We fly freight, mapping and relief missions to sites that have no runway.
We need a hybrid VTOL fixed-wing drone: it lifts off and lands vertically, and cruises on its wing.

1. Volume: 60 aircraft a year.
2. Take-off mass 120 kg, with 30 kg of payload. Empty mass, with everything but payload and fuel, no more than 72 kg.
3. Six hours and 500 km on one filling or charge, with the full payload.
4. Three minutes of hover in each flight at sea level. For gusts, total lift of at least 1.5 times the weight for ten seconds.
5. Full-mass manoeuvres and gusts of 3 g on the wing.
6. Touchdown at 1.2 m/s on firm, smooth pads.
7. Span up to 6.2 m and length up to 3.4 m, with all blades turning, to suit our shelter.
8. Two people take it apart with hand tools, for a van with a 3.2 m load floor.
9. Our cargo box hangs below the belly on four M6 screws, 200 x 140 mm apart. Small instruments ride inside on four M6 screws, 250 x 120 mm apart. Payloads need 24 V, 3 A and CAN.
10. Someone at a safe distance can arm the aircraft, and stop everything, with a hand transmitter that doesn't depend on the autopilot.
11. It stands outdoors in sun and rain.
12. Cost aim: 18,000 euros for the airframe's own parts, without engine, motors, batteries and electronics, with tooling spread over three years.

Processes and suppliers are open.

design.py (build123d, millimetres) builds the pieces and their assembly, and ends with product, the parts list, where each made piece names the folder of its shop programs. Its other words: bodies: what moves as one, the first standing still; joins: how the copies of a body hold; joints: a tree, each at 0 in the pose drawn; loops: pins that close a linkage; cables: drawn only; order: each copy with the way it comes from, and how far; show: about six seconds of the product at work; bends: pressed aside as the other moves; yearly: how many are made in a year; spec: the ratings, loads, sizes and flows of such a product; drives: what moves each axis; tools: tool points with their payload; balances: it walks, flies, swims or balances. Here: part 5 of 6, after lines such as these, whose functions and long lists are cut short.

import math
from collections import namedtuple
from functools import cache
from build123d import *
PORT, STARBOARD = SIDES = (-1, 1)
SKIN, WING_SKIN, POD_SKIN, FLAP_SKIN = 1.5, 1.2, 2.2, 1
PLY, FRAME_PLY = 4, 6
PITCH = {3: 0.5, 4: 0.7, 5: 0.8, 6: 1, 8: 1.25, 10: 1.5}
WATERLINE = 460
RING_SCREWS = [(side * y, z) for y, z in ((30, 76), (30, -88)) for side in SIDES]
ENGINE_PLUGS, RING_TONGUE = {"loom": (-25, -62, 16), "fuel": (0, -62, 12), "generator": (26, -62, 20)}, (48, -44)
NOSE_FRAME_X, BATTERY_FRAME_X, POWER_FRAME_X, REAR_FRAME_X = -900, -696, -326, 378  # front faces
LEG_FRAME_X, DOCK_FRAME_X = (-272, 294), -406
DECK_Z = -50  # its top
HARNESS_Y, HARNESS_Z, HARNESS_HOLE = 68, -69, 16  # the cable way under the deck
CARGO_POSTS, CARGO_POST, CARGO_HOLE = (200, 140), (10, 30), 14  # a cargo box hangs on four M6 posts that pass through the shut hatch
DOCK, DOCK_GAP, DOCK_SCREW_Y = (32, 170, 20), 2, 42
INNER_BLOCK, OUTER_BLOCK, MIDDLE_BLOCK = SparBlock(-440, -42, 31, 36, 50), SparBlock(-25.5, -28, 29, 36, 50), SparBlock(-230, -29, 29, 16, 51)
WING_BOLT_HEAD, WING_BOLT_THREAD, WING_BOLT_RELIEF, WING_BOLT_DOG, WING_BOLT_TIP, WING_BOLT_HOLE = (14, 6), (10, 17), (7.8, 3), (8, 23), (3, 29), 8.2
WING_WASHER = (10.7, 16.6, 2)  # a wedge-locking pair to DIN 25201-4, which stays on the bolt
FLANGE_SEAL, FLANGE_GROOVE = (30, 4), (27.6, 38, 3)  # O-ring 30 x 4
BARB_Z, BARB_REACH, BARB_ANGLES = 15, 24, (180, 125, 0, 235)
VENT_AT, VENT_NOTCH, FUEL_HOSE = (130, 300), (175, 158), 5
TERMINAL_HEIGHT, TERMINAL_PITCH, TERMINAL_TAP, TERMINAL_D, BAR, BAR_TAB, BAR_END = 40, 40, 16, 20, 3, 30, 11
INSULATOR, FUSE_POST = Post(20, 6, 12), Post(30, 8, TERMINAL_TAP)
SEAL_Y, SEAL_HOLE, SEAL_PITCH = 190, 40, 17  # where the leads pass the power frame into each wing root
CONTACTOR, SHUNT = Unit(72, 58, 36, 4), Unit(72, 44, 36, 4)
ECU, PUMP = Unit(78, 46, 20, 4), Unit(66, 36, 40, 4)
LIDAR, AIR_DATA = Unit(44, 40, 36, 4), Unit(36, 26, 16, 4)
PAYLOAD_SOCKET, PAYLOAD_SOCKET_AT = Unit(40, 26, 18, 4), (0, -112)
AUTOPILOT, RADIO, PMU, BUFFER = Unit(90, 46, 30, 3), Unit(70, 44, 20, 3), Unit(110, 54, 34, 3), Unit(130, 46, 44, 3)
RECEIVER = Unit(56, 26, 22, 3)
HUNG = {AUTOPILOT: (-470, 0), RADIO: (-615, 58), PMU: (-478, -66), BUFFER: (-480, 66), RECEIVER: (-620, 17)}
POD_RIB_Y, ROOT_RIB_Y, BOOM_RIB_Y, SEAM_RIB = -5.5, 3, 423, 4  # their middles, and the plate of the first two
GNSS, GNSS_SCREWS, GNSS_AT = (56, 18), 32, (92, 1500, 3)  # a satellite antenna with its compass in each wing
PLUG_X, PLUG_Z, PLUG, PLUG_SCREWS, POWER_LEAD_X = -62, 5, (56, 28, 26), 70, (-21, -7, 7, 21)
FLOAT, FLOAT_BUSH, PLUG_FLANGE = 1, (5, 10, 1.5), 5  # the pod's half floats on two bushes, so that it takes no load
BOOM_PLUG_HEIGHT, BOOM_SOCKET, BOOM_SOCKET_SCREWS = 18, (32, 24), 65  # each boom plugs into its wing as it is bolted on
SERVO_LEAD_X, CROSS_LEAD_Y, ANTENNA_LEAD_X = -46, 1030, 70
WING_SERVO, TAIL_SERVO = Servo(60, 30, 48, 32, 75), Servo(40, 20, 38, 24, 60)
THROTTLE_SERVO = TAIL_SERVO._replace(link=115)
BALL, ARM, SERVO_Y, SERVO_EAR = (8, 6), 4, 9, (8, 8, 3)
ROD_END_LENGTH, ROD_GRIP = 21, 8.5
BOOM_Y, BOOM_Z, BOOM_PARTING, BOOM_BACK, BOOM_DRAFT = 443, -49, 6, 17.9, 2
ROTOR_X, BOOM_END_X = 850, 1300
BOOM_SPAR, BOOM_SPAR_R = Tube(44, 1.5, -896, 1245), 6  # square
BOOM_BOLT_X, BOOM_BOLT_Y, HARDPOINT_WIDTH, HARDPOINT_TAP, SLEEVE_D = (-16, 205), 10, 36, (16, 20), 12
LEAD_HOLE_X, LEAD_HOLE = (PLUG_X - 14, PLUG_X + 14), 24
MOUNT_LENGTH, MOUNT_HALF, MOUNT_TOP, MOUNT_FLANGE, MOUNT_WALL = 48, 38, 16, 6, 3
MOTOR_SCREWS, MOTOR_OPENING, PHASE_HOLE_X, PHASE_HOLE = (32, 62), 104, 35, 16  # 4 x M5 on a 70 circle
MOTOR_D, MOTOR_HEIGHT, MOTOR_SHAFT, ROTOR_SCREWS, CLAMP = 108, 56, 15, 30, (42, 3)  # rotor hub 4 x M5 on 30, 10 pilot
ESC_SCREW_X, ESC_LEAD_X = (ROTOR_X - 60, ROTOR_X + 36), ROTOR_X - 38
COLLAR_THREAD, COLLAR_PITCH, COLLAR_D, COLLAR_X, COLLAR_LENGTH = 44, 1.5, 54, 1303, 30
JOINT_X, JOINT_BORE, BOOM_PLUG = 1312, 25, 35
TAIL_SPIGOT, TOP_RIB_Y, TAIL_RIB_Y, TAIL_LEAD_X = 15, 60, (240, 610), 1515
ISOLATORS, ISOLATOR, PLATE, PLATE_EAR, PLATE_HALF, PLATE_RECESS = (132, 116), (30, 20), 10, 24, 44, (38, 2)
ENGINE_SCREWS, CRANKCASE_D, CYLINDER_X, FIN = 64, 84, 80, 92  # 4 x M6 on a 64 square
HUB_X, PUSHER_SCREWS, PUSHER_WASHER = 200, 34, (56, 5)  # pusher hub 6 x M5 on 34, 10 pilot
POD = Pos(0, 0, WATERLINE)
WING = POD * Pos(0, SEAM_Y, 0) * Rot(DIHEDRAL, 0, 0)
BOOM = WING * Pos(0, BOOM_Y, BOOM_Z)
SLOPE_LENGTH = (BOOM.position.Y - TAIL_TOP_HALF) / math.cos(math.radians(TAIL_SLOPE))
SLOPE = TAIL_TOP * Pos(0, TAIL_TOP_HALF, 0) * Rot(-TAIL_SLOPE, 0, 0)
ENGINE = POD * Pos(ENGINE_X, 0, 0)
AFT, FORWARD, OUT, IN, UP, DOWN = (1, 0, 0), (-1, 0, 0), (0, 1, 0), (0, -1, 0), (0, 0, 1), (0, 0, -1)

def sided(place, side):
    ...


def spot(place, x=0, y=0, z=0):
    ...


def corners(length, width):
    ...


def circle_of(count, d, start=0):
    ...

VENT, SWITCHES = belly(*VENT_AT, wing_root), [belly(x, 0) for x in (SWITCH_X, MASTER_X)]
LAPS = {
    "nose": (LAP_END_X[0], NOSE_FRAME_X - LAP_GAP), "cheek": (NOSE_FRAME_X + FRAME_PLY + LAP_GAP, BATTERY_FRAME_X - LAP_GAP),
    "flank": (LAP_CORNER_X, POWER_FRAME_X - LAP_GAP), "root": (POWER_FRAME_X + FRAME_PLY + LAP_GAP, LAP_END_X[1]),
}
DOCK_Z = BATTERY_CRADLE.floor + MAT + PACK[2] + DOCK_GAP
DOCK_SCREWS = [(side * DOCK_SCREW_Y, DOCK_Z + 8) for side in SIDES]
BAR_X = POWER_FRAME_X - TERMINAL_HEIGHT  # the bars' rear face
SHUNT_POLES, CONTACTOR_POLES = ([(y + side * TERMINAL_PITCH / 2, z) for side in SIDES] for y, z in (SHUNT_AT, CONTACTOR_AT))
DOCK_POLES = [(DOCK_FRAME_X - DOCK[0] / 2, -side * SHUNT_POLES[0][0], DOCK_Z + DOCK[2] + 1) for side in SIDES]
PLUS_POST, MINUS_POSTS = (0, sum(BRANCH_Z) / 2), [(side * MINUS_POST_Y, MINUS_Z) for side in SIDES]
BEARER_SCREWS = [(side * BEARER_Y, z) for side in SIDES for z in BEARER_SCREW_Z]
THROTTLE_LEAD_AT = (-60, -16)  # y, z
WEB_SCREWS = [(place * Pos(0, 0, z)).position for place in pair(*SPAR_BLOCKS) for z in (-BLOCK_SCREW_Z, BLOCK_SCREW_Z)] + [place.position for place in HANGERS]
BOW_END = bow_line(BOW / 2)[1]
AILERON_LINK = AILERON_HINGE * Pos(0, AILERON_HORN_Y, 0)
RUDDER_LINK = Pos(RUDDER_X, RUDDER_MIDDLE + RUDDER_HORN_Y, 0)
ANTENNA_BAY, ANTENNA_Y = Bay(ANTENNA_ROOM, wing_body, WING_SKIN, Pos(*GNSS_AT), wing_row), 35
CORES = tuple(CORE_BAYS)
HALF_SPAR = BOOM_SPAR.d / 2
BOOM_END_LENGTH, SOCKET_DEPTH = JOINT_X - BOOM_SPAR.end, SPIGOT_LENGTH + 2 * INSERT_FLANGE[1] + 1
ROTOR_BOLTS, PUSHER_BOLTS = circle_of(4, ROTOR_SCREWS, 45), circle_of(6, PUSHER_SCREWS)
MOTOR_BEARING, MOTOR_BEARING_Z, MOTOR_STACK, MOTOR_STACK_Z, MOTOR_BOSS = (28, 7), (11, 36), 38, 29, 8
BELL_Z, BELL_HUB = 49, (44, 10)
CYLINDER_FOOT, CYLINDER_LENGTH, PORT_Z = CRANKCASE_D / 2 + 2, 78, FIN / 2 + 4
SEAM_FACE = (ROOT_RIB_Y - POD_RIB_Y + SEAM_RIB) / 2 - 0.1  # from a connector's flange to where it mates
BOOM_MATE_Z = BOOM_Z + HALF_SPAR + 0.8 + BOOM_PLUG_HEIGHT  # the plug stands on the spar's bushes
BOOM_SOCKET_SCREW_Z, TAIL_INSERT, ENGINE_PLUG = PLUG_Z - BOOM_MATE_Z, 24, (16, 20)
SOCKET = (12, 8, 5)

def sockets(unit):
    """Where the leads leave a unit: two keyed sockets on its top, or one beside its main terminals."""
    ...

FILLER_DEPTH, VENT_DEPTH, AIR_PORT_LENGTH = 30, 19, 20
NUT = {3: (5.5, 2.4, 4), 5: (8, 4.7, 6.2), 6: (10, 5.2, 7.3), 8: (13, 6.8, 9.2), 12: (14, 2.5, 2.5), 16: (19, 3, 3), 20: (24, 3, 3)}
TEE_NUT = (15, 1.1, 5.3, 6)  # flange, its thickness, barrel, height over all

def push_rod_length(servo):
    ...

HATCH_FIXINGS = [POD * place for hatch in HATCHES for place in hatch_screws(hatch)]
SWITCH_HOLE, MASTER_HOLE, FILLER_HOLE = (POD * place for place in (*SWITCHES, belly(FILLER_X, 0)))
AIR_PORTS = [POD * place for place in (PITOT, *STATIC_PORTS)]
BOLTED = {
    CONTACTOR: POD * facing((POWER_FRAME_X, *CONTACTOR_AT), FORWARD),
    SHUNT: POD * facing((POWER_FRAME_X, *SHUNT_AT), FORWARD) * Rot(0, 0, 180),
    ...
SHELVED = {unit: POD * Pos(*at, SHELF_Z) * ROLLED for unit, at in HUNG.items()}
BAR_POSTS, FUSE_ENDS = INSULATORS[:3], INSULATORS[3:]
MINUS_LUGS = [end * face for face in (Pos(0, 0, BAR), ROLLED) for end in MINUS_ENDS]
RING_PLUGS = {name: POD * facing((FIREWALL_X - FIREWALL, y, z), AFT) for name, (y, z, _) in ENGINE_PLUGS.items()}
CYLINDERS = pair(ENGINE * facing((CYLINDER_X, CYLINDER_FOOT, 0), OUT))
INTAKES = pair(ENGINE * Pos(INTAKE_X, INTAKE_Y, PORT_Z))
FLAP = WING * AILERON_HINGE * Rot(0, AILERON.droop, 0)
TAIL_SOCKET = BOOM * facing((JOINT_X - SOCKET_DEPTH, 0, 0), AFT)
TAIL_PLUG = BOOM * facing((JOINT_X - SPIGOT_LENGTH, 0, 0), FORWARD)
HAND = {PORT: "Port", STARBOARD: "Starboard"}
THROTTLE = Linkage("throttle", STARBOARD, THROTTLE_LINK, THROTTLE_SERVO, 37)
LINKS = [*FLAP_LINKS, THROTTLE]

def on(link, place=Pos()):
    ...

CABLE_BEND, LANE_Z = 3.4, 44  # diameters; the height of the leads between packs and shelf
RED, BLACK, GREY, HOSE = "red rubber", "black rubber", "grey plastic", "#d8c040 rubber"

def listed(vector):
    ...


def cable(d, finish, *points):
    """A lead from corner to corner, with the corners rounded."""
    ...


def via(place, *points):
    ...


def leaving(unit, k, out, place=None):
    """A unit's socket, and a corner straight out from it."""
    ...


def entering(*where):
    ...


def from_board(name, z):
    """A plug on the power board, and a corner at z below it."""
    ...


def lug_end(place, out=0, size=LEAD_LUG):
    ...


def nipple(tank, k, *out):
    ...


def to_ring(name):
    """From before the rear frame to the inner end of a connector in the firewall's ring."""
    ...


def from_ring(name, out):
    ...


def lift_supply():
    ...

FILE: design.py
def side_cables(side):
    """Drawn for starboard."""
    back = PLUG[2] - SEAM_FACE + SEAM_RIB / 2
    socket_y, plug_y, top = POD_RIB_Y - back, ROOT_RIB_Y + back, PLUG_Z + 2
    near, far = BOOM_RIB_Y + PLY / 2, 2 * BOOM_Y - BOOM_RIB_Y - PLY / 2
    power_x, esc_z, under_plug, leads = ESC_LEAD_X - 5, -HALF_SPAR - MOUNT_WALL, BOOM_MATE_Z - BOOM_PLUG_HEIGHT - BOOM_Z, []

    def to_seam(x, y, z, start):
        """Through the seal in the power frame, and along the wing root to the seam's socket."""
        return [*via(POD, *((at, SEAL_Y + y, z) for at in (start, POWER_FRAME_X + 30))), *via(WING, (x, -175 - x, PLUG_Z), (x, socket_y, PLUG_Z))]

    for k, (x, lug, low) in enumerate(zip(POWER_LEAD_X, (FUSE_ENDS[2], MINUS_LUGS[1], FUSE_ENDS[3], MINUS_LUGS[3]), (-4, -12, -12, -4))):
        x, end, pole, finish = PLUG_X + x, SIDES[k // 2], SIDES[k % 2], (RED, BLACK)[k % 2]
        leads.append((7.5, finish, lug_end(lug), lug_end(lug, 10), *to_seam(x, -end * SEAL_PITCH / 2, pole * SEAL_PITCH / 2, lug_end(lug).X)))
        leads.append((7.5, finish, *via(WING, (x, plug_y, top), (x, near, top))))
        spread = [(end * (power_x - 220), 0, low), (end * (power_x - 150), 6 * pole, low), (end * (power_x - 80), 4.5 * pole, 2)]
        leads.append((7.5, finish, *via(BOOM, (x, 0, under_plug), (x, 0, low), *spread, *((end * power_x, 4.5 * pole, z) for z in (2, esc_z)))))
    for end in SIDES:
        x, hole = LEAD_HOLE_X[end > 0], end * (ROTOR_X - PHASE_HOLE_X)
        leads += [(5.5, BLACK, *via(BOOM, *((hole + end * off, y, z) for z in (esc_z, MOUNT_TOP + 12)))) for off, y in circle_of(3, 6.6)]
        along = [(x + end * 26, 0, 14), (end * (power_x - 150), 0, 14), (end * (power_x - 60), -9.2, 14)]
        leads.append((2.5, GREY, *via(BOOM, (x, -9, under_plug), (x, -9, 14), *along, *((end * ESC_LEAD_X, -9.2, z) for z in (14, esc_z)))))
    x, (servo_x, servo_y, _) = LEAD_HOLE_X[1], spot(AILERON_LINK, -WING_SERVO.link - 3, SERVO_Y + WING_SERVO.depth)
    tail_lead = via(BOOM, (x, 8.5, under_plug), (x, 8.5, 9), (x + 30, 0, 9), (BOOM_BOLT_X[1] + 40, 0, 9), (power_x - 300, 13, 13), (ROTOR_X, 13, 13), (BOOM_SPAR.end - 90, 0, 0))
    servo_way, antenna_way, puck = CROSS_LEAD_Y + 3, CROSS_LEAD_Y - 8, spot(ANTENNA_BAY.place, 0, ANTENNA_Y - GNSS[0] / 2 - SOCKET[2], 2)
    leads += [
        (6, GREY, *via(WING, (PLUG_X, plug_y, top), (PLUG_X, near, top))),
        (4, GREY, *tail_lead, spot(TAIL_SOCKET, z=-TAIL_INSERT)),
        (4, GREY, spot(TAIL_PLUG, z=-TAIL_INSERT), *via(SLOPE, (TAIL_LEAD_X, SLOPE_LENGTH, 0), (TAIL_LEAD_X, RUDDER_LINK.position.Y + SERVO_Y + TAIL_SERVO.depth, 0))),
        (4, GREY, *via(WING, *((SERVO_LEAD_X - 2, y, top) for y in (far, servo_way)), (0, servo_way, -10), (60, servo_way, -10), (servo_x, servo_way, 9), (servo_x, servo_y, 9))),
        (3, GREY, *via(
            WING, *((SERVO_LEAD_X + 2, y, top) for y in (far, antenna_way)), (0, antenna_way, -10), (ANTENNA_LEAD_X, antenna_way, -10),
            *((ANTENNA_LEAD_X, y, puck.Z) for y in (CROSS_LEAD_Y + 40, puck.Y - 55)), (puck.X, puck.Y - 30, puck.Z), puck)),
    ]
    trunk = [spot(POD, -480, 150, LANE_Z), *to_seam(PLUG_X, 0, 0, -425)]
    leads = [(d, finish, *(Vector(p.X, side * p.Y, p.Z) for p in points)) for d, finish, *points in [*leads, (6, GREY, *trunk)]]
    leads[-1] = (6, GREY, *from_board(HAND[side].lower(), LANE_Z), *leads[-1][2:])
    return [cable(*lead) for lead in leads]


def under_deck(y, *x):
    """Along the cable way at y."""
    return via(POD, *((at, y, HARNESS_Z) for at in x))


def to_switch(hole, pole):
    return via(hole, (5, 5 * pole, -110), (5, 5 * pole, -POD_SKIN - 28))

def avionics_cables():
    drop, dock = DOCK_FRAME_X + 20, (DOCK_FRAME_X - DOCK[0], HUNG[PMU][1], DOCK_Z + DOCK[2] / 2)  # leads go down behind the dock's frame
    air_data = [via(BOLTED[AIR_DATA], *((0, y, AIR_DATA.height + z) for z in (40, 0))) for y in (6, 9.5)]
    sensor, coil = entering(SHUNT, 0, 12), entering(CONTACTOR, 0, 27)
    return [
        cable(5, RED, *leaving(BUFFER, 0, 20), *via(POD, (-730, 30, 31)), *to_switch(MASTER_HOLE, -1)),
        cable(5, RED, *leaving(PMU, 0, 30), *via(POD, (-730, -30, 31)), *to_switch(MASTER_HOLE, 1)),
        cable(5, BLACK, *leaving(PMU, 1, 30), *entering(BUFFER, 1, 20)),
        cable(5, GREY, *leaving(PMU, 0, 18), *via(POD, (-620, -30, 43)), *from_board("supply", 43)[::-1]),
        cable(3, GREY, *leaving(PMU, 0, 12), *from_board("starter", 49)[::-1]),
        cable(3, GREY, *leaving(PMU, 1, spot(SHELVED[PMU], *sockets(PMU)[1]).Z - WATERLINE - dock[2]), spot(POD, *dock)),
        cable(4, BLACK, *leaving(PMU, 1, 16), *via(POD, (-430, -44, LANE_Z + 1), *((x, SHUNT_POLES[1][0], LANE_Z + 1) for x in (drop - 6, BAR_X - BAR)))),
        cable(4, RED, *leaving(PMU, 1, 16), *via(POD, (-434, -50, LANE_Z + 1), (drop, -40, LANE_Z + 1), *((x, -16, PLUS_POST[1]) for x in (drop, BAR_X - BAR)))),
        cable(4, GREY, *from_board("autopilot", LANE_Z), *entering(AUTOPILOT, 0, 21)),
        cable(3, GREY, *from_board("radio", 58), *entering(RADIO, 1, 17)),
        cable(3, GREY, *leaving(AUTOPILOT, 1, 20), *via(POD, (drop + 7, 4, LANE_Z + 1), (drop + 7, 4, sensor[0].Z - WATERLINE)), *sensor),
        cable(4, GREY, *leaving(AUTOPILOT, 0, 26), *via(POD, (-760, 0, 39)), *entering(LIDAR, 0, 23)),
        cable(3, GREY, *leaving(AUTOPILOT, 0, 30), *via(POD, (-740, 8, 35)), *entering(AIR_DATA, 1, 23)),
        cable(3, HOSE, *via(AIR_PORTS[0], (0, 0, -AIR_PORT_LENGTH), (0, 0, -290)), *entering(AIR_DATA, 0, 50)),
        *(cable(3, HOSE, *via(place, (0, 0, -AIR_PORT_LENGTH), (0, 0, -AIR_PORT_LENGTH - 20)), *end) for place, end in zip(AIR_PORTS[1:], air_data)),
        cable(3, GREY, *from_board("contactor", 49), *via(POD, (drop - 8, -106, 49), (drop - 8, -80, -50), (drop - 8, -80, coil[0].Z - WATERLINE)), *coil),
        cable(4, GREY, *from_board("stop", 52), *entering(RECEIVER, 1, 21)),
        cable(4, GREY, *leaving(RECEIVER, 0, 48), *via(POD, (-790, -20, 25)), *to_switch(SWITCH_HOLE, 1)),
        cable(6, GREY, *from_board("payload", LANE_Z), *via(POD, (drop, 26, LANE_Z)), *under_deck(26, drop), *under_deck(0, -342, -220), *entering(PAYLOAD_SOCKET, 0, 23)),
        cable(6, GREY, *from_board("ignition", LANE_Z), *via(POD, (drop, -94, LANE_Z)), *under_deck(-HARNESS_Y, drop, 170), *entering(ECU, 0, 60)),
        cable(
            9.5, BLACK, *via(SHELVED[PMU], *((PMU.length / 2 + x, 0, 18) for x in (0, 35))), *via(POD, (drop - 2, 50, 82)), *under_deck(50, drop - 2),
            *under_deck(HARNESS_Y, -342, LEG_FRAME_X[1] + 20), *to_ring("generator")),
    ]


def engine_cables():
    fuel_z, wall = DECK_Z - BARB_Z, LEG_FRAME_X[1]
    filler = via(FILLER_HOLE, (0, 0, -FILLER_DEPTH - 20), (0, 0, -FILLER_DEPTH))
    vent = [*via(POD, (188, 60, -84), *((*VENT_NOTCH, z) for z in (-84, -20)), (VENT_AT[0], VENT_AT[1] - 40, 24)), *via(POD * VENT, (0, 0, -VENT_DEPTH - 20), (0, 0, -VENT_DEPTH))]
    throttle = via(on(THROTTLE), *((-THROTTLE_SERVO.link - 12, SERVO_Y + THROTTLE_SERVO.depth + y, 0) for y in (0, 13)))
    loom = via(RING_PLUGS["loom"], (0, 26, 13), (0, ENGINE_PLUGS["loom"][2] / 2 + 1.5, 13))
    leads = [
        cable(3, GREY, *leaving(ECU, 1, 34), *via(BOLTED[PUMP], *((0, 10, PUMP.height + z) for z in (19, 0)))),
        cable(6, GREY, *leaving(ECU, 1, 29), *via(POD, (240, -HARNESS_Y, -88)), *under_deck(-HARNESS_Y, wall - 14, wall + 20), *to_ring("loom")),
        cable(6, BLACK, *from_ring("loom", 52), spot(ENGINE, 40, ENGINE_PLUGS["loom"][0], -37)),
        cable(3, GREY, *throttle, *via(POD, (throttle[0].X, *THROTTLE_LEAD_AT), (loom[0].X, *THROTTLE_LEAD_AT)), *loom),
        cable(9.5, BLACK, *from_ring("generator", 14), *via(ENGINE, (50, 0, -70), (135, 0, -70), (150, 0, -28))),
        cable(FUEL_HOSE, HOSE, *nipple(0, 0), *nipple(1, 0)),
        cable(FUEL_HOSE, HOSE, *nipple(0, 1, 44), *via(POD, (150, 56, fuel_z)), *entering(PUMP, 1, 54)),
        cable(FUEL_HOSE, HOSE, *nipple(0, 2, 16), *filler),
        cable(FUEL_HOSE, HOSE, *nipple(1, 2, 19), *vent),
        cable(FUEL_HOSE, HOSE, *leaving(PUMP, 0, 21), *via(POD, (228, 0, -98)), *under_deck(0, wall - 16), *to_ring("fuel")),
        cable(FUEL_HOSE, HOSE, *from_ring("fuel", 20), *via(ENGINE, (8, 50, -40), (6, 54, 124)), spot(INTAKES[1], -34, 0, 72)),
        cable(3, HOSE, *via(INTAKES[0], (-34, 0, 72), (-44, 12, 80)), *via(INTAKES[1], (-44, -12, 80), (-34, 0, 72))),
        cable(2.5, GREY, *nipple(0, 3, 44), *via(POD, (160, -56, fuel_z)), *entering(ECU, 0, 76)),
        cable(2.5, GREY, *nipple(1, 3, 16), *via(POD, (165, 36, -76)), *entering(ECU, 0, 70)),
    ]
    for side, cylinder, intake in zip(SIDES, CYLINDERS, INTAKES):
        plug = via(cylinder, (8, 0, CYLINDER_LENGTH + 27), (54, 0, CYLINDER_LENGTH + 27), (54, 0, -6))
        leads += [cable(4, BLACK, *plug), cable(2.5, BLACK, *via(intake, (30, 0, 38), (44, 0, 38), (44, -side * 50, -12)))]
    return leads


cables = lift_supply() + side_cables(PORT) + side_cables(STARBOARD) + avionics_cables() + engine_cables()


# ---------------------------------------------------------------- pieces

PAINT, CARBON, METAL = "#d6d7d9 paint", "#37383a plastic", "aluminium"
HARD, TOUGH, SHEET = "aluminium 7075-T6", "aluminium 6061-T6", "aluminium 5052-H32"


def both(*names):
    return [f"{HAND[side]} {name}" for name in names for side in SIDES]


LAP_STRIPS = both(*(f"{bay} lap strip" for bay in LAPS))
MADE = [
    ("ASA", PAINT, [
        "Pod upper skin", "Pod lower skin", "Battery hatch", "Payload hatch", "Aileron skin A", "Aileron skin B", "Boom upper skin", "Boom lower skin",
        "Tail top skin", "Slope upper skin", "Ruddervator skin", *both("wing upper skin", "wing lower skin", "slope lower skin")]),
    ("ASA", "black plastic", ["Battery sill", "Payload sill", *LAP_STRIPS]),
    ("plywood", "birch", [
        "Nose frame", "Battery frame", "Dock frame", "Power frame", "Front leg frame", "Rear leg frame", "Rear frame", "Deck",
        "Inner hinge rib", "Outer hinge rib", "Aileron web", "Tail top rib", "Slope rib", "Tail web"]),
    ("foam", "white plastic", both(*(f"{core} core" for core in CORES))),
    ("foam", "black rubber", ["Seam gasket", "Web pad", "Front tank pad", "Rear tank pad"]),
    ("PA12", PAINT, [
        "Foot", "Front saddle", "Rear saddle", "Tail cone", "Ruddervator end rib",
        *both("pylon", "tail pod", "tail elbow", "aileron servo tray", "ruddervator servo tray", "antenna tray", "aileron horn rib", "aileron tip rib", "ruddervator horn rib")]),
    ("PA12", "black plastic", [
        "Avionics shelf", "Pitot block", "Front leg hardpoint", "Rear leg hardpoint", "Throttle bracket", "Tail hinge rib", "Aileron middle rib", "Aileron middle hinge",
        *both("aileron servo frame", "ruddervator servo frame", "antenna frame")]),
    (HARD, "anodised aluminium", [
        "Firewall", "Firewall ring", "Engine bearer", "Spar web", "Middle spar block", "Leg nut plate", "Leg rocker", "Engine plate", "Pod rib", "Root rib", "Wing rib B",
        "Main spar", "Outer spar", "Rear spar", "Boom spar", "Aileron spar", "Tail top spar", "Slope spar"]),
    (HARD, "hard anodised aluminium", ["Inner spar block", "Outer spar block", "Pin socket"]),
    (HARD, PAINT, ["Leg bow"]),
    (TOUGH, METAL, [
        "Longeron", "Hanger", "Spar cap", "Spar bush", "Front wing hardpoint", "Rear wing hardpoint", "Boom sleeve", "Front boom spacer", "Rear boom spacer",
        "Motor mount", "Pusher plate", "Root doubler"]),
    (TOUGH, "anodised aluminium", ["Boom end"]),
    (TOUGH, "hard anodised aluminium", ["Tail spigot"]),
    (TOUGH, "#55575a anodised aluminium", ["Collar", "Rotor plate"]),
    (SHEET, METAL, ["Battery cradle", "Payload tray"]),
    ("stainless steel 304", "stainless steel", ["Aileron hinge rod", "Ruddervator hinge rod", "Firewall cover"]),
    ("stainless steel 303", "stainless steel", ["Wing bolt"]),
    ("acetal (POM)", "black plastic", ["Thrust collar"]),
    ("HDPE", "white plastic", ["Tank"]),
    ("copper", "tin", ["Plus bar", "Minus bar", "Minus strap"]),
    ("UHMW-PE", "black plastic", ["Sole"]),
    ("rubber EPDM", "black rubber", ["Battery mat", "Battery pad"]),
    ("FR4", "green", ["Power board"]),
]
# Machine screws that have no nylon-insert nut are bought with a dry locking patch.
STANDARD = {
    "ISO4762 M3x10": ["Arm screw"], "ISO4762 M3x16": ["Horn screw"], "ISO4762 M4x10": ["Unit screw", "Bracket screw"], "ISO4762 M4x12": ["Dock screw"],
    "ISO4762 M5x10": ["Web screw"], "ISO4762 M5x12": ["Bearer screw", "Spar cap screw"], "ISO4762 M5x14": ["Motor screw"],
    "ISO4762 M5x16": ["Tray screw", "Firewall screw"], "ISO4762 M5x25": ["Rotor screw", "Bearer bolt", "Controller screw"], "ISO4762 M5x40": ["Pusher screw"],
    "ISO4762 M6x12": ["Bar screw"], "ISO4762 M6x16": ["Fuse screw", "Hanger bolt"], "ISO4762 M6x20": ["Engine screw", "Lug screw"],
    "ISO4762 M6x60": ["Front leg bolt"], "ISO4762 M6x65": ["Front boom bolt"], "ISO4762 M6x80": ["Rear boom bolt"], "ISO4762 M6x100": ["Rear leg bolt"],
    "ISO4762 M8x16": ["Isolator screw", "Terminal screw"],
    "ISO7380 M3x10": ["Socket screw", "Plug screw", "Boom socket screw"], "ISO7380 M4x8": ["Hatch screw"], "ISO7380 M4x12": ["Tank flange screw"],
    "ISO7380 M5x12": ["Pod rib screw"], "ISO7380 M6x16": ["Insulator screw", "Cargo post screw"], "ISO7380 M8x16": ["Fuse post screw"],
    "ISO10642 M3x8": ["Sole screw"],
    "ISO10642 M3x12": ["Servo tray screw", "Antenna tray screw", "Antenna screw"], "ISO4026 M4x8": ["Collar set screw"], "TAPPING 2.9x9.5": ["Shelf screw", "Servo screw"],
    "ISO4032 M3": ["Jam nut"], "ISO4032 M6": ["Vent nut"], "ISO7089 M8": ["Isolator washer"],
    "ISO10511 M3": ["Horn nut"], "ISO7040 M5": ["Spar cap nut"], "ISO7040 M6": ["Lug nut"], "ISO7040 M8": ["Isolator nut"],
    "INSERT M3x4": ["Servo tray insert", "Antenna tray insert", "Sole insert"], "INSERT M4x4": ["Hatch insert"], "INSERT M4x6": ["Bracket insert", "Tank insert"],
    f"ROD M3x{push_rod_length(WING_SERVO)}": ["Aileron push rod"], f"ROD M3x{push_rod_length(TAIL_SERVO)}": ["Ruddervator push rod"],
    f"ROD M3x{push_rod_length(THROTTLE_SERVO)}": ["Throttle push rod"],
}


def thread(d, start, end, male=False, pitch=None):
    return {"male": male, "d": d, "pitch": pitch or PITCH[d], "from": list(start), "to": list(end)}


def taps(d, spots, low, high):
    return [thread(d, (x, y, low), (x, y, high)) for x, y in spots]


def bought(name, material, finish, grams, threads=(), **more):
    return {"bought": name, "material": material, "finish": finish, "grams": grams, **({"threads": list(threads)} if threads else {}), **more}


LIFT_MOTOR = "brushless outrunner 108 x 54, stator 100 x 38, 105 rpm/V, 24 cells, 16 kW peak"
TWIN = "two-stroke opposed twin petrol engine 222 cc, 16 kW, injected, with 1 kW starter-generator"
LARGE_SERVO = "sealed brushless servo 60 x 30, 24 V, 2.5 A at stall, 8 N m, steel gears, with clamped arm"
SMALL_SERVO = "sealed brushless servo 40 x 20, 24 V, 1.2 A at stall, 4 N m, steel gears, with clamped arm"
BUFFER_MOUNT = "silicone rubber buffer mount 30 x 20 M8, stud 20 mm and tapped hole"
ROD_END = "steel ball link M3, female, ball 8 x 6"
TOGGLE = "toggle switch M12, on-off, locking lever, DPST, {} A 28 V DC"
ARM_FACE = SERVO_Y - BALL[1] / 2
PLUG_TAPS = taps(3, [(side * PLUG_SCREWS / 2, 0) for side in SIDES], -PLUG_FLANGE, 0)
SEAM_CONNECTOR = "blind-mate connector, 4 x 250 A peak on 14 pitch and 12 signal contacts, {}"
BOOM_CONNECTOR = "angled blind-mate connector, 4 x 250 A peak on 14 pitch and 8 signal contacts, {}"
FLOATING_SOCKET = SEAM_CONNECTOR.format("socket with two float bushes")
TANK_FLANGE = "bolted tank fitting 58, 6 x M4 on 48, with three 3 mm nipples, pick-ups, level sensor and stand pipe"
TERMINAL_TAPS = taps(8, [(side * TERMINAL_PITCH / 2, 0) for side in SIDES], TERMINAL_HEIGHT - TERMINAL_TAP, TERMINAL_HEIGHT)
POST_TAPS = {size: [thread(size.screw, (0, 0, z), (0, 0, z + size.tap)) for z in (0, TERMINAL_HEIGHT - size.tap)] for size in (INSULATOR, FUSE_POST)}
BOOM_SOCKET_TAPS = [thread(3, *((side * BOOM_SOCKET_SCREWS / 2, way * (BOOM_Y - BOOM_RIB_Y - PLY / 2), BOOM_SOCKET_SCREW_Z) for way in SIDES)) for side in SIDES]
TOGGLE_THREAD = [thread(12, (0, 0, 0.5), (0, 0, 12), male=True, pitch=1)]
RING_THREADS = {name: [thread(d, (0, 0, -0.5), (0, 0, -ENGINE_PLUG[0]), male=True, pitch=1)] for name, (*_, d) in ENGINE_PLUGS.items()}
PANEL_NUTS = {12: ("Switch nut", "Filler nut", "Fuel coupling nut"), 16: ("Loom connector nut",), 20: ("Generator connector nut",)}
LEVER_TAP = thread(3, *((0, -BALL[1] / 2 - y, -THROTTLE_SERVO.arm) for y in (0, ARM)))
BOUGHT = {
    "Motor base": bought(LIFT_MOTOR, METAL, "black anodised aluminium", 100, taps(5, corners(*MOTOR_SCREWS), 0, MOTOR_BOSS)),
    "Motor stator": bought(LIFT_MOTOR, "copper", "copper", 1285),  # laminations and windings
    "Motor bearing": bought(LIFT_MOTOR, "bearing steel", "steel", 17),
    "Motor bell": bought(LIFT_MOTOR, METAL, METAL, 155, taps(5, ROTOR_BOLTS, MOTOR_HEIGHT - BELL_HUB[1], MOTOR_HEIGHT)),  # with its steel shaft
    "Motor magnet ring": bought(LIFT_MOTOR, "steel", "#6a6c70 paint", 312),
    "Speed controller": bought("sealed brushless speed controller 24 cells, 200 A, 300 A peak, finned, with plug-in leads", METAL, "anodised aluminium", 380),
    "Anticlockwise rotor": bought("carbon propeller 32 x 11, anticlockwise", "carbon fibre", CARBON, 140),
    "Clockwise rotor": bought("carbon propeller 32 x 11, clockwise", "carbon fibre", CARBON, 140),
    "Pusher propeller": bought("carbon pusher propeller 30 x 14", "carbon fibre", CARBON, 330),
    "Crankcase": bought(TWIN, METAL, METAL, 2000, [thread(6, (0, y, z), (14, y, z)) for y, z in corners(ENGINE_SCREWS, ENGINE_SCREWS)]),
    "Crankshaft": bought(TWIN, "steel", METAL, 1250, taps(5, PUSHER_BOLTS, HUB_X - 14, HUB_X)),
    "Cylinder": bought(TWIN, METAL, "#8d8f92 paint", 520),
    "Cylinder head": bought(TWIN, METAL, "#e4e4e4 paint", 250),
    "Throttle body": bought(TWIN, METAL, METAL, 190),
    "Intake boot": bought(TWIN, "rubber NBR", "#707275 rubber", 20),
    "Air filter": bought(TWIN, "PA6", "white plastic", 45),
    "Throttle shaft": bought(TWIN, "stainless steel", "steel", 45, [LEVER_TAP]),
    **{name: bought(TWIN, METAL, METAL, 220) for name in both("muffler")},
    "Isolator stud plate": bought(BUFFER_MOUNT, "zinc steel", "zinc steel", 18.4, [thread(8, (0, 0, 0), (0, 0, -20), male=True)]),
    "Isolator rubber": bought(BUFFER_MOUNT, "silicone", "black rubber", 12.7),
    "Isolator nut plate": bought(BUFFER_MOUNT, "zinc steel", "zinc steel", 13.2, taps(8, [(0, 0)], ISOLATOR[1] - 7, ISOLATOR[1])),
    "Large servo case": bought(LARGE_SERVO, METAL, "black anodised aluminium", 180),
    "Large servo output": bought(LARGE_SERVO, METAL, METAL, 12, taps(3, [(WING_SERVO.arm, 0)], ARM_FACE - ARM, ARM_FACE)),
    "Small servo case": bought(SMALL_SERVO, METAL, "black anodised aluminium", 72),
    "Small servo output": bought(SMALL_SERVO, METAL, METAL, 7, taps(3, [(TAIL_SERVO.arm, 0)], ARM_FACE - ARM, ARM_FACE)),
    "Rod end": bought(ROD_END, "zinc steel", "zinc steel", 4.5, taps(3, [(0, 0)], -ROD_END_LENGTH, 10 - ROD_END_LENGTH)),
    "Rod end ball": bought(ROD_END, "bearing steel", "chrome", 1.5),
    **{name: bought("blind rivet nut M5, flat head, sheet 0.5-3, steel", "zinc steel", "zinc steel", 2, taps(5, [(0, 0)], -12, -6.5)) for name in ("Rivet nut", "Controller nut")},
    "Wing bolt lock washer": bought("wedge-locking washer pair M10, {} x {} x {}, stainless".format(*WING_WASHER), "stainless steel", "stainless steel", 1.8),
    "Tee nut": bought("bond-on tee nut M4 x 6, plain flange 15, steel", "mild steel", "zinc steel", 1.8, taps(4, [(0, 0)], TEE_NUT[1] - TEE_NUT[3], TEE_NUT[1])),
    "Grommet": bought("cable grommet 6 for a 10 hole in 4 sheet", "rubber FKM", "black rubber", 0.7),
    "Frame grommet": bought("cable grommet 6 for a 10 hole in 6 sheet", "rubber FKM", "black rubber", 0.9),
    "Generator grommet": bought("cable grommet 9.5 for a 14 hole in 6 sheet", "rubber FKM", "black rubber", 1.5),
    "Lead seal": bought("multiple cable grommet 4 x 7.5 and 6 for a 40 hole in 6 sheet", "rubber NBR", "black rubber", 12),
    "Longeron plug": bought("square rubber bung 17", "rubber NBR", "black rubber", 3.5),
    "Throttle boot": bought("fire-resistant push rod bellows for a 3 rod and a 22 hole in 4 sheet, stroke 30", "silicone", "black rubber", 4, flexible=True),
    "Tank O-ring": {"bought": "ORING {}x{}".format(*FLANGE_SEAL), "material": "rubber FKM", "finish": "black rubber"},
    "Cargo post": bought("hexagon standoff M6 x 30, female-female, 10 across flats, stainless", "stainless steel", "stainless steel", 15, taps(6, [(0, 0)], 0, CARGO_POST[1])),
    "Lead bush": bought("push-in cable bush for a 24 hole", "PA6", "black plastic", 0.4),
    "Phase bush": bought("push-in cable bush for a 16 hole", "PA6", "black plastic", 0.3),
    "Seam socket": bought(FLOATING_SOCKET, "PA6", "black plastic", 85),
    "Float bush": bought(FLOATING_SOCKET, "stainless steel", "stainless steel", 1.3, taps(3, [(0, 0)], -PLUG_FLANGE - FLOAT_BUSH[2], 0)),
    "Seam plug": bought(SEAM_CONNECTOR.format("plug"), "PA6", "black plastic", 85, PLUG_TAPS),
    "Boom socket": bought(BOOM_CONNECTOR.format("socket"), "PA6", "black plastic", 85, BOOM_SOCKET_TAPS),
    "Boom plug": bought(BOOM_CONNECTOR.format("plug"), "PA6", "black plastic", 65),
    "Loom connector": bought("bulkhead connector M16, 14 x 5 A, with its plug", METAL, "black anodised aluminium", 25, RING_THREADS["loom"]),
    "Generator connector": bought("bulkhead connector M20, 3 x 50 A, with its plug", METAL, "black anodised aluminium", 40, RING_THREADS["generator"]),
    "Fuel coupling": bought("dry-break bulkhead fuel coupling M12, 3 mm hose", METAL, METAL, 12, RING_THREADS["fuel"]),
    "Payload socket": bought("sealed payload socket, 24 V 3 A and CAN", "PA6", "black plastic", 25),
    "Hatch grommet": bought("split cable grommet 6 for a 16 hole in 2.2 sheet", "rubber EPDM", "black rubber", 1.3),
    "Firewall felt": bought("ceramic fibre felt 3 mm, cut to shape", "ceramic", "white fabric", 15),
    "Firewall spacer": bought("plain spacer for M5, 10 x 3, stainless", "stainless steel", "stainless steel", 1.3),
    "Tail socket": bought("flanged concentric connector insert 25, 4 rings of 7 A, socket", "PA6", "black plastic", 12),
    "Tail plug": bought("flanged concentric connector insert 25, 4 rings of 7 A, plug", "PA6", "black plastic", 14),
    "Lift battery": bought("lithium polymer pack 12 cells 44.4 V 30 Ah 30 C, with protection, thermistor and touch-safe blind-mate sockets", "lithium polymer", "#2b4f8c plastic", 6800),
    "Battery dock": bought(
        "blind-mate dock for two packs in series, 900 A peak, with balance and thermistor contacts and M8 terminals", "PA6", "black plastic", 280,
        [*(thread(4, (DOCK_FRAME_X, *at), (DOCK_FRAME_X - 8, *at)) for at in DOCK_SCREWS), *(thread(8, (x, y, z - TERMINAL_TAP), (x, y, z)) for x, y, z in DOCK_POLES)]),
    "Buffer battery": bought("hard-cased lithium-ion battery 6 cells 22.2 V 3.3 Ah, with protection and thermistor", "ABS", "#2b4f8c plastic", 520),
    "Battery strap": bought("hook-and-loop strap 25 x 900", "webbing", "black fabric", 25, flexible=True),
    "Tank strap": bought("hook-and-loop strap 38 x 1000", "webbing", "black fabric", 45, flexible=True),
    "Front tank flange": bought(TANK_FLANGE, METAL, "anodised aluminium", 75),
    "Rear tank flange": bought(TANK_FLANGE + " with float vent valve and 50 mbar relief", METAL, "anodised aluminium", 90),
    "Filler valve": bought("self-sealing panel fuel filler valve M12, 3 mm hose", METAL, METAL, 8, [thread(12, (0, 0, -0.5), (0, 0, -14), male=True, pitch=1)]),
    "Vent nipple": bought("bulkhead vent nipple M6, 3 mm hose", METAL, METAL, 1.2, [thread(6, (0, 0, -0.5), (0, 0, -9), male=True)]),
    "Fuel pump": bought("petrol pump 24 V 20 W, 3 bar, with filter, regulator and normally closed shut-off valve", METAL, METAL, 190),
    "Engine control unit": bought("engine control unit 24 V 25 W, with twin ignition", METAL, "black anodised aluminium", 180),
    "Main fuse": bought("bolt-down fuse 600 A 125 V DC, M8 on 62", "copper", "tin", 60),
    "Branch fuse": bought("bolt-down fuse 150 A 125 V DC, M6 on 44", "copper", "tin", 18),
    "Contactor": bought("sealed contactor 500 A, coil 24 V 2 W, with precharge and M8 terminals", "PA6", "black plastic", 400, TERMINAL_TAPS),
    "Current sensor": bought("current and voltage sensor 1000 A 120 V, with M8 terminals", "PA6", "black plastic", 150, TERMINAL_TAPS),
    "Insulator": bought("hexagon stand-off insulator 20 x 40, M6", "PBT-GF30", "#a5301f plastic", 28, POST_TAPS[INSULATOR]),
    "Fuse post": bought("hexagon stand-off insulator 30 x 40, M8", "PBT-GF30", "#a5301f plastic", 62, POST_TAPS[FUSE_POST]),
    "Cable lug": bought("tube cable lug 16 mm2, M6", "copper", "tin", 11),
    "Feeder lug": bought("tube cable lug 50 mm2, M8", "copper", "tin", 38),
    "Stop receiver": bought("radio stop receiver with antenna, its own supply and a two-pole relay, 20 A 28 V DC", "ABS", "black plastic", 70),
    "Stop switch": bought(TOGGLE.format(20), "PA6", "black plastic", 26, TOGGLE_THREAD),
    "Master switch": bought(TOGGLE.format(30), "PA6", "black plastic", 30, TOGGLE_THREAD),
    **{name: bought(f"panel nut M{d} x 1", "brass", "nickel", {12: 1.5, 16: 3, 20: 4.5}[d], [thread(d, (0, 0, 0), (0, 0, NUT[d][1]), pitch=1)]) for d, names in PANEL_NUTS.items() for name in names},
    "Autopilot": bought("autopilot 5 V 4 W, two inertial units and barometer", METAL, "#d9731a paint", 110),
    "Radio": bought("telemetry radio 5 V 8 W, with antenna", METAL, "black anodised aluminium", 90),
    "Generator regulator": bought("fan-cooled power management unit 1 kW with CAN: starter, 24 V bus and charger", METAL, "black anodised aluminium", 410),
    "Satellite antenna": bought("satellite receiver with antenna and compass, 5 V 1 W", "ABS", "black plastic", 50, taps(3, [(side * GNSS_SCREWS / 2, 0) for side in SIDES], 0, 9)),
    "Height sensor": bought("laser height sensor 100 m, 5 V 1 W", "ABS", "black plastic", 50),
    "Air data sensor": bought("differential air pressure sensor with barometer, 5 V", "ABS", "black plastic", 15),
    "Pitot tube": bought("pitot tube 4 x 20", "stainless steel", "stainless steel", 1.5),
    "Static port": bought("flush static port 4 x 20 with bonding flange", METAL, METAL, 1),
}
pieces = {name: {"folder": name.lower().replace(" ", "_"), "material": material, "finish": finish} for material, finish, names in MADE for name in names}
pieces |= {name: {"bought": size} for size, names in STANDARD.items() for name in names} | BOUGHT
pieces["Boom end"]["threads"] = [thread(COLLAR_THREAD, (0, 0, BOOM_END_LENGTH - 20), (0, 0, BOOM_END_LENGTH), male=True, pitch=COLLAR_PITCH)]
pieces["Collar"]["threads"] = [thread(COLLAR_THREAD, (0, 0, 0), (0, 0, JOINT_X - COLLAR_X), pitch=COLLAR_PITCH)]
pieces["Wing bolt"]["threads"] = [thread(WING_BOLT_THREAD[0], (0, 0, -WING_BOLT_RELIEF[1]), (0, 0, -WING_BOLT_THREAD[1]), male=True)]
pieces["Inner spar block"]["threads"] = taps(WING_BOLT_THREAD[0], [(0, 0)], INNER_BLOCK.low, -INNER_BLOCK.bore / 2)


# ---------------------------------------------------------------- copies, joins and order


def one(*names):
    return [f"{name}-1" for name in names]


def nth(k, name, count=1):
    """The k-th set of so many copies, counted from 0."""
    return [f"{name}-{k * count + i + 1}" for i in range(count)]


def every(name, count):
    return nth(0, name, count)


def own(side, name, count=1):
    """One side's copies: those on port come first, and a mirrored piece is named for its side."""
    return one(f"{HAND[side]} {name}") if name[0].islower() else nth(side == STARBOARD, name, count)


def joined(how, these, those):
    return [[a, b, how] for a in these for b in those]


def matched(how, these, those):
    return [[a, b, how] for a, b in zip(these, those)]


def toward(place, way):
    return listed(spot(place, *way) - place.position)


def step(copies, way=None, travel=None):
    return {"put": list(copies), **({"from": list(way), "travel": travel} if way else {})}


def built(name, steps, way=None, travel=None):
    """A group that is built aside, and the step that puts it in."""
    return [{"group": name, "steps": steps}, step([f"@{name}"], way, travel)]


def ways(place, side):
    """Outboard, inboard, up and down in a starboard frame, or in its mirror image."""
    return [toward(sided(place, side), way) for way in ((0, side, 0), (0, -side, 0), UP, DOWN)]


def servo_copies(k):
    size, k = ("Large", k) if k < 2 else ("Small", k - 2)
    return nth(k, f"{size} servo case") + nth(k, f"{size} servo output")


def push_rod(k):
    return nth(k % 2, ("Aileron", "Ruddervator", "Throttle")[k // 2] + " push rod")

def rod_steps(k):
    """The push rod of a linkage, set to length and screwed to arm and horn."""
    link = LINKS[k]
    fore, aft, near, far = (toward(on(link), way) for way in (FORWARD, AFT, (0, -link.side, 0), (0, link.side, 0)))
    ends = [step(parts, way, 15) for nut, eye, ball, way in zip(nth(k, "Jam nut", 2), nth(k, "Rod end", 2), nth(k, "Rod end ball", 2), (fore, aft)) for parts in ([nut], [eye, ball])]
    rod_group = [step(push_rod(k)), *ends]
    if link == THROTTLE:  # its lever's screw follows once the firewall is on the engine
        rod_group.insert(3, step(one("Throttle boot"), aft, 80))
        return [*built("throttle rod", rod_group, aft, 45), step(nth(4, "Arm screw"), near, 15)]
    return [*built(f"{link.name} rod", rod_group, near, 20), step(nth(k, "Arm screw") + nth(k, "Horn screw"), near, 20), step(nth(k, "Horn nut"), far, 10)]


def servo_steps(k):
    link = LINKS[k]
    up, down, near = (toward(on(link), way) for way in (UP, DOWN, (0, -link.side, 0)))
    tray = [step(one(f"{link.name.capitalize()} servo tray")), step(servo_copies(k), up, 60), step(nth(k, "Servo screw", 4), near, 15)]
    return [*built(f"{link.name} servo", tray, down, 50), step(nth(k, "Servo tray screw", 4), down, 20), *rod_steps(k)]


def bolted_steps(unit, name):
    k, place = list(BOLTED).index(unit), BOLTED[unit]
    return [step(nth(k, "Tee nut", 2), toward(place, DOWN), 12), step(one(name), toward(place, UP), 30), step(nth(k, "Unit screw", 2), toward(place, UP), 70)]


def unit_frame(name, *units, more=()):
    return [step(one(name)), *(s for unit, label in units for s in bolted_steps(unit, label)), *more]


POD_SKINS, FULL_FRAMES = one("Pod upper skin", "Pod lower skin"), one("Nose frame", "Battery frame", "Power frame", "Rear frame", "Firewall ring")
LEG_FRAMES, LONGERONS = one("Front leg frame", "Rear leg frame"), every("Longeron", 2)
ENGINE_COPIES = one("Crankcase", "Crankshaft", "Throttle shaft", *both("muffler"))
ENGINE_COPIES += [copy for name in ("Cylinder", "Cylinder head", "Throttle body", "Intake boot", "Air filter") for copy in every(name, 2)]


# "glue" is epoxy, an elastic adhesive where a skin meets metal, and water glass on the firewall's felt.
def pod_joins():
    return [
        *joined("glue", POD_SKINS[:1], POD_SKINS[1:]),
        *joined("glue", POD_SKINS, FULL_FRAMES + every("Pod rib", 2) + one(*LAP_STRIPS)),
        *joined("glue", POD_SKINS[1:], LEG_FRAMES + one("Battery sill", "Payload sill", "Front leg hardpoint", "Rear leg hardpoint", "Front saddle", "Rear saddle")),
        *joined("press", nth(0, "Hatch insert", 4), one("Battery sill")),
        *joined("press", nth(1, "Hatch insert", 4), one("Payload sill")),
        *matched("glue", LEG_FRAMES, one("Front leg hardpoint", "Rear leg hardpoint")),
        *joined("glue", LONGERONS, FULL_FRAMES[1:4] + LEG_FRAMES + one("Dock frame", "Deck", "Front leg hardpoint", "Rear leg hardpoint")),
        *matched("glue", every("Engine bearer", 2), LONGERONS),
        *matched("press", every("Longeron plug", 2), LONGERONS),
        *joined("press", every("Lead seal", 2) + every("Frame grommet", 2) + one("Generator grommet"), one("Power frame")),
        *joined("glue", one("Spar cap"), every("Spar web", 2)),
        *joined("glue", one("Pitot block") + every("Static port", 2), POD_SKINS[1:]),
        *joined("glue", one("Pitot tube"), one("Pitot block")),
        *matched("crimp", every("Rivet nut", 8), LONGERONS * 4),
        *joined("glue", one("Deck"), FULL_FRAMES[2:4] + LEG_FRAMES + every("Spar web", 2)),
        *matched("glue", every("Pod rib", 2), every("Outer spar block", 2)),
        *matched("press", every("Pin socket", 2), every("Pod rib", 2)),
        *matched("glue", every("Web pad", 2) + one("Front tank pad", "Rear tank pad"), every("Spar web", 2) + FULL_FRAMES[2:4]),
        *joined("glue", one("Avionics shelf"), FULL_FRAMES[1:3]),
        *matched("glue", every("Leg nut plate", 4), one("Front leg hardpoint") * 2 + one("Rear leg hardpoint") * 2),
        *matched("glue", every("Tee nut", 14), one("Power frame") * 4 + one("Battery frame") * 4 + one("Rear leg frame") * 4 + one("Front leg frame") * 2),
        *joined("press", every("Bracket insert", 2), one("Throttle bracket")),
        *joined("press", one("Grommet", "Throttle boot"), one("Firewall")),
        *joined("press", one("Hatch grommet"), one("Payload hatch")),
        *joined("glue", one("Firewall felt"), one("Firewall", "Firewall cover")),
        *joined("glue", one("Battery mat") + every("Battery pad", 2), one("Battery cradle")),
        *matched("press", every("Tank insert", 12), sorted(every("Tank", 2) * 6)),
        *matched("tie", every("Tank strap", 2) * 2, every("Tank", 2) + LONGERONS),
        *matched("tie", every("Battery strap", 2) * 2, every("Lift battery", 2) + one("Battery cradle") * 2),
        *matched("glue", every("Foot", 4), sorted(every("Leg bow", 2) * 2)),
        *matched("press", every("Sole insert", 8), sorted(every("Foot", 4) * 2)),
    ]


# Cables and hoses are laid before each skin closes, though the order has no step for them
def pod_steps():
    belly_steps = [
        step(one("Pod lower skin")),
        step(one("Battery sill", "Payload sill", "Front leg hardpoint", "Rear leg hardpoint"), UP, 200),
        *(step([insert], toward(place, UP), 15) for insert, place in zip(every("Hatch insert", 8), HATCH_FIXINGS)),
        *(step(one(name), toward(hole, DOWN), 40) for name, hole in (("Stop switch", SWITCH_HOLE), ("Master switch", MASTER_HOLE))),
        *(step([nut], toward(hole, UP), 35) for nut, hole in zip(every("Switch nut", 2), (SWITCH_HOLE, MASTER_HOLE))),
        step(one("Pitot block"), UP, 40), step(one("Pitot tube"), FORWARD, 25),
        *(step([copy], toward(place, DOWN), 15) for copy, place in zip(every("Static port", 2), AIR_PORTS[1:])),
        step(one("Filler valve"), DOWN, 40), step(one("Filler nut"), UP, 40),
        *({"put": [plate], "path": [[0, 0, 1], [0, -side * 30, 0], [0, 0, 180]]} for plate, side in zip(every("Leg nut plate", 4), SIDES * 2)),
        step(one("Vent nipple"), toward(VENT, UP), 25), step(one("Vent nut"), toward(VENT, DOWN), 25),
        step(one("Front saddle", "Rear saddle"), DOWN, 60),
    ]
    for k, name in enumerate(("front leg", "rear leg")):
        feet = [step([foot], (0, side * (BOW_END % 1).X, (BOW_END % 1).Y), 35) for foot, side in zip(nth(k, "Foot", 2), SIDES)]
        soles = [step(nth(k, piece, count), DOWN, 10) for piece, count in (("Sole insert", 4), ("Sole", 2), ("Sole screw", 4))]
        belly_steps += built(name, [step(nth(k, "Leg bow")), *feet, *soles], DOWN, 60)
        belly_steps += [step(copies, DOWN, 120) for copies in (nth(k, "Leg rocker", 2), every(f"{name.capitalize()} bolt", 4))]
    lugs, nuts, terminals = every("Cable lug", 8), every("Lug nut", 6), every("Terminal screw", 7)
    plus_bar = [step(one("Plus bar")), step(every("Branch fuse", 4), FORWARD, 15), step(every("Fuse screw", 4), FORWARD, 20), step(nuts[:4], AFT, 15)]
    minus_bar = [step(one("Minus bar")), step(lugs[4:6], FORWARD, 15), step(every("Lug screw", 2), FORWARD, 25), step(lugs[6:], AFT, 20), step(nuts[4:], AFT, 15)]
    bars = [
        step(every("Insulator", 7) + one("Fuse post"), FORWARD, 20), step(every("Insulator screw", 7) + one("Fuse post screw"), AFT, 25),
        step(lugs[:4], FORWARD, 15), *built("plus bar", plus_bar, FORWARD, 30), *built("minus bar", minus_bar, FORWARD, 30),
        step(one("Main fuse"), FORWARD, 20), step(nth(0, "Feeder lug"), FORWARD, 20), step(every("Bar screw", 7) + terminals[:4], FORWARD, 25),
        step(every("Lead seal", 2) + every("Frame grommet", 2) + one("Generator grommet"), FORWARD, 12), step(one("Front tank pad"), AFT, 15),
    ]
    dock = [
        step(one("Dock frame")), step(one("Battery dock"), FORWARD, 15), step(every("Dock screw", 2), AFT, 20),
        step(nth(1, "Feeder lug") + one("Minus strap"), UP, 20), step(terminals[4:6], UP, 25),
    ]
    tanks = [
        [
            step(nth(k, "Tank")), step(nth(k, "Tank insert", 6), DOWN, 10),
            *built(name.lower(), [step(one(name)), step(nth(k, "Tank O-ring"), UP, 170)], DOWN, 170), step(nth(k, "Tank flange screw", 6), DOWN, 25),
        ]
        for k, name in enumerate(("Front tank flange", "Rear tank flange"))
    ]
    ring = [
        step(one("Firewall ring")), step(one("Loom connector", "Fuel coupling", "Generator connector"), AFT, 25),
        step(one("Loom connector nut", "Fuel coupling nut", "Generator connector nut"), FORWARD, 15),
    ]
    throttle = [step(one("Throttle bracket")), step(every("Bracket insert", 2), AFT, 10), step(servo_copies(4), OUT, 60), step(nth(4, "Servo screw", 4), OUT, 15)]
    shield = [step(one("Firewall felt"), AFT, 15), step(every("Firewall spacer", 8), AFT, 10), step(one("Firewall cover"), AFT, 15)]
    firewall = [step(one("Firewall")), step(one("Grommet"), AFT, 10), *built("throttle servo", throttle, FORWARD, 20), step(every("Bracket screw", 2), AFT, 15), *shield, *rod_steps(4)]
    spar = [
        step(nth(0, "Spar web")), step(every("Inner spar block", 2) + every("Middle spar block", 2) + every("Outer spar block", 2) + every("Hanger", 2), AFT, 20),
        step(nth(0, "Web screw", len(WEB_SCREWS)), FORWARD, 15), step(nth(1, "Spar web"), AFT, 20), step(nth(1, "Web screw", len(WEB_SCREWS)), AFT, 15),
        step(one("Spar cap"), UP, 30),
        *(step(nth(k, name, 4), (side * way, 0, 0), 15) for k, side in enumerate(SIDES) for name, way in (("Spar cap screw", 1), ("Spar cap nut", -1))),
        *(step(nth(k, "Web pad"), (side, 0, 0), 15) for k, side in enumerate(SIDES)),
    ]
    shelf = [
        step(one("Avionics shelf")), step(one("Autopilot", "Radio", "Generator regulator", "Buffer battery", "Stop receiver", "Power board"), DOWN, 20),
        step(every("Shelf screw", 16), DOWN, 60),
    ]
    skeleton = [
        step(one("Deck")), step(LONGERONS, DOWN, 30), step(every("Longeron plug", 2), FORWARD, 400),
        *built("power frame", unit_frame("Power frame", (CONTACTOR, "Contactor"), (SHUNT, "Current sensor"), more=bars), FORWARD, 400),
        *built("dock frame", dock, FORWARD, 350), step(terminals[6:], FORWARD, 25),
        *built("front leg frame", unit_frame("Front leg frame", (PAYLOAD_SOCKET, "Payload socket")), DOWN, 40),
        *built("rear leg frame", unit_frame("Rear leg frame", (ECU, "Engine control unit"), (PUMP, "Fuel pump")), DOWN, 40),
        *built("rear frame", [step(one("Rear frame")), step(one("Rear tank pad"), FORWARD, 25)], AFT, 40),
        step(every("Engine bearer", 2), AFT, 80), *(step(own(side, "Bearer screw"), (0, -side, 0), 20) for side in SIDES),
        step(every("Rivet nut", 8), DOWN, 120),
        *built("centre spar", spar, UP, 230), step(every("Hanger bolt", 2), DOWN, 130),
        *(s for k in range(2) for s in built(f"tank {k + 1}", tanks[k], UP, 230)),
        {"put": every("Tank strap", 2), "in_place": "tied"},
        *built("avionics", shelf, UP, 130),
        *built("battery frame", unit_frame("Battery frame", (LIDAR, "Height sensor"), (AIR_DATA, "Air data sensor")), FORWARD, 30),
    ]
    for side in SIDES:
        out, inboard, *_ = ways(WING, side)
        rib = [
            step(own(side, "Pod rib")), step(own(side, "Pin socket"), out, 20),
            step(own(side, "Seam socket") + own(side, "Float bush", 2), inboard, 20), step(own(side, "Socket screw", 2), out, 15),
        ]
        skeleton += [*built(f"{HAND[side].lower()} pod rib", rib, out, 40), step(own(side, "Pod rib screw", 2), out, 20)]
    power_plant = [
        step(one("Engine plate")),
        *(step(nth(k, "Isolator stud plate") + nth(k, "Isolator rubber") + nth(k, "Isolator nut plate"), FORWARD, 15) for k in range(4)),
        step(every("Isolator washer", 4), AFT, 10), step(every("Isolator screw", 4), AFT, 25),
        step(ENGINE_COPIES, AFT, 30), step(every("Engine screw", 4), FORWARD, 45),
        *built("firewall", firewall, FORWARD, 110), step(every("Isolator nut", 4), FORWARD, 25),
        {"put": nth(5, "Arm screw"), "path": [[0, 15, 0], [30, 0, 0], [0, 0, 150]]},
    ]
    return [
        *belly_steps,
        step(one("Nose frame", *LAP_STRIPS), UP, 200),
        *built("skeleton", skeleton, UP, 220),
        *built("firewall ring", ring, UP, 220),
        step(one("Pod upper skin"), UP, 220),
        *built("power plant", power_plant, AFT, 90),
        *({"put": [screw], "path": [[18, 0, 0], [0, y, 2 * z]]} for screw, (y, z) in zip(every("Firewall screw", 4), RING_SCREWS)),
        *({"put": [screw], "path": [[27, 0, 0], [0, y, 0]]} for screw, (y, _) in zip(every("Bearer bolt", 4), BEARER_SCREWS)),
    ]


def wing_joins(side):
    def mine(*names):
        return [copy for name in names for copy in own(side, name)]

    skins, flap_skins = mine("wing upper skin", "wing lower skin"), mine("Aileron skin A", "Aileron skin B")
    cores, hinge_ribs = mine(*(f"{core} core" for core in CORES)), mine("Inner hinge rib", "Outer hinge rib")
    return [
        *joined("glue", skins[:1], skins[1:]),
        *joined("glue", skins, cores + hinge_ribs + mine("Root rib", "Wing rib B", "Aileron web")),
        *joined("glue", mine("Main spar"), cores[:2] + mine("Root rib", "Root doubler", "Wing rib B", "Front wing hardpoint", "Spar bush")),
        *joined("glue", mine("Rear spar"), cores[:2] + mine("Root rib", "Wing rib B", "Rear wing hardpoint")),
        *joined("glue", mine("Wing rib B"), mine("Front wing hardpoint", "Rear wing hardpoint")),
        *joined("glue", mine("Outer spar"), cores[2:] + hinge_ribs + mine("Spar bush")),
        *joined("glue", hinge_ribs, mine("Aileron web", "Aileron hinge rod")),
        *joined("glue", mine("Aileron web"), mine("outer core", "Aileron middle hinge")),
        *joined("glue", mine("Root rib"), mine("Root doubler", "Seam gasket")),
        *joined("glue", skins[1:], mine("aileron servo frame", "antenna frame")),
        *joined("press", own(side, "Servo tray insert", 4), mine("aileron servo frame")),
        *joined("press", own(side, "Antenna tray insert", 4), mine("antenna frame")),
        *joined("glue", flap_skins[:1], flap_skins[1:]),
        *joined("glue", flap_skins + mine("Aileron spar"), mine("aileron horn rib", "Aileron middle rib", "aileron tip rib")),
    ]


def wing_steps(side):
    def mine(*names):
        return [copy for name in names for copy in own(side, name)]

    name, (out, inboard, up, down) = HAND[side].lower(), ways(WING, side)
    along, back, above, _ = ways(FLAP, side)
    lower, upper = mine("Aileron skin A", "Aileron skin B")[::-side]
    ribs = [
        step(mine("Aileron spar")), step(mine("Aileron middle rib"), along, 460), step(mine("Aileron middle hinge"), along, 460),
        step(mine("aileron tip rib"), along, 30), step(mine("aileron horn rib"), back, 40),
    ]
    aileron = [step([lower]), *built(f"{name} aileron ribs", ribs, above, 60), step([upper], above, 30), step(own(side, "Thrust collar", 2), FORWARD, 30)]
    root = [step(mine("Root rib")), step(mine("Seam plug"), out, 30), step(own(side, "Plug screw", 2), inboard, 25)]
    boom_rib = [step(mine("Wing rib B")), step(mine("Boom socket"), out, 20), step(own(side, "Boom socket screw", 2), inboard, 15)]
    bay = [step(mine("aileron servo frame")), step(own(side, "Servo tray insert", 4), down, 15)]
    antenna_bay = [step(mine("antenna frame")), step(own(side, "Antenna tray insert", 4), down, 15)]
    lower_skin = [step(mine("wing lower skin")), *built(f"{name} aileron bay", bay, up, 40), *built(f"{name} antenna bay", antenna_bay, up, 40)]
    antenna = [step(mine("antenna tray")), step(mine("Satellite antenna"), up, 20), step(own(side, "Antenna screw", 2), down, 20)]
    wing = [
        step(mine("Main spar")), step(mine("Front wing hardpoint"), out, 460),
        *built(f"{name} boom rib", boom_rib, inboard, 930), step(mine("Root doubler"), inboard, 520), *built(f"{name} root rib", root, inboard, 520),
        step(mine("Rear wing hardpoint"), up, 50), step(mine("Rear spar"), inboard, 1200),
        step(mine("Spar bush"), out, 130), step(mine("Outer spar"), out, 140), step(mine("Inner hinge rib"), out, 1050), step(mine("Outer hinge rib"), out, 150),
        step(mine("Aileron web"), up, 50), *built(f"{name} aileron", aileron, toward(sided(FLAP, side), AFT), 80),
        step(mine("Aileron hinge rod"), along, 950), step(mine(*(f"{core} core" for core in CORES)), up, 80),
        *built(f"{name} lower skin", lower_skin, down, 80), step(mine("wing upper skin"), up, 80), step(mine("Seam gasket"), inboard, 480),
        *servo_steps(side == STARBOARD), *built(f"{name} antenna", antenna, down, 50), step(own(side, "Antenna tray screw", 4), down, 20),
    ]
    bolt = [step(mine("Wing bolt")), step(mine("Wing bolt lock washer"), up, 35)]
    return [*built(f"{name} wing", wing, out, 500), *built(f"{name} wing bolt", bolt, down, 240)]


def motor_copies(k):
    return [copy for name, count in (("base", 1), ("stator", 1), ("bearing", 2), ("bell", 1), ("magnet ring", 1)) for copy in nth(k, f"Motor {name}", count)]


def boom_joins(side):
    skins, spar = own(side, "Boom upper skin") + own(side, "Boom lower skin"), own(side, "Boom spar")
    return [
        *joined("glue", skins[:1], skins[1:] + spar + own(side, "pylon")),
        *joined("glue", spar, own(side, "Motor mount", 2) + own(side, "Boom end") + own(side, "Boom sleeve", 4)),
        *joined("glue", own(side, "pylon"), own(side, "Front boom spacer", 2) + own(side, "Rear boom spacer", 2) + own(side, "Boom plug")),
        *joined("crimp", own(side, "Controller nut", 4), spar),
        *joined("press", own(side, "Lead bush", 4) + own(side, "Phase bush", 2), spar),
        *joined("glue", own(side, "Tail socket"), own(side, "Boom end")),
    ]


def boom_steps(side):
    name, (*_, up, down), first = HAND[side].lower(), ways(WING, side), 2 * (side == STARBOARD)
    boom = [
        step(own(side, "Boom spar")), step(own(side, "Boom sleeve", 4), up, 50),
        step(own(side, "Motor mount", 2), down, 50),
        step(own(side, "Controller nut", 4) + own(side, "Lead bush", 4)[2:], down, 20), step(own(side, "Lead bush", 4)[:2] + own(side, "Phase bush", 2), up, 10),
        *built(f"{name} boom end", [step(own(side, "Boom end")), step(own(side, "Tail socket"), AFT, 80)], AFT, 50),
        step(own(side, "Boom upper skin"), up, 60), step(own(side, "Boom lower skin"), down, 60),
        step(own(side, "Front boom spacer", 2) + own(side, "Rear boom spacer", 2), up, 20), step(own(side, "pylon"), up, 40), step(own(side, "Boom plug"), up, 30),
        *(step(motor_copies(first + k), up, 20) for k in range(2)), step(own(side, "Motor screw", 8), down, 80),
    ]
    # A controller's leads are plugged in as it hangs under its hole, and their slack is pushed back into the spar.
    boom += [step(own(side, piece, count), down, 40) for piece, count in (("Speed controller", 2), ("Controller screw", 4))]
    return [*built(f"{name} boom", boom, down, 120), step(own(side, "Front boom bolt", 2) + own(side, "Rear boom bolt", 2), down, 100)]


def tail_joins(side):
    skins, ends = own(side, "Slope upper skin") + own(side, "slope lower skin"), own(side, "tail elbow") + own(side, "tail pod")
    ribs, flap_skins = own(side, "Slope rib", 2) + own(side, "Tail hinge rib"), own(side, "Ruddervator skin", 4)
    return [
        *joined("glue", skins[:1], skins[1:]),
        *joined("glue", skins, ends + ribs + own(side, "Tail web", 2)),
        *joined("glue", own(side, "Slope spar"), ends + ribs),
        *joined("glue", own(side, "Ruddervator hinge rod"), ends),
        *joined("glue", ends[:1] + own(side, "Tail top rib"), every("Tail top skin", 2) + one("Tail top spar")),
        *joined("glue", ends[1:], own(side, "Tail spigot") + own(side, "Tail cone")),
        *joined("glue", own(side, "Tail plug"), own(side, "Tail spigot")),
        *joined("glue", skins[1:], own(side, "ruddervator servo frame")),
        *joined("press", nth(2 + (side == STARBOARD), "Servo tray insert", 4), own(side, "ruddervator servo frame")),
        *matched("glue", flap_skins[:2], flap_skins[2:]),
        *joined("glue", flap_skins, own(side, "ruddervator horn rib")),
        *matched("glue", flap_skins, own(side, "Ruddervator end rib", 2) * 2),
    ]
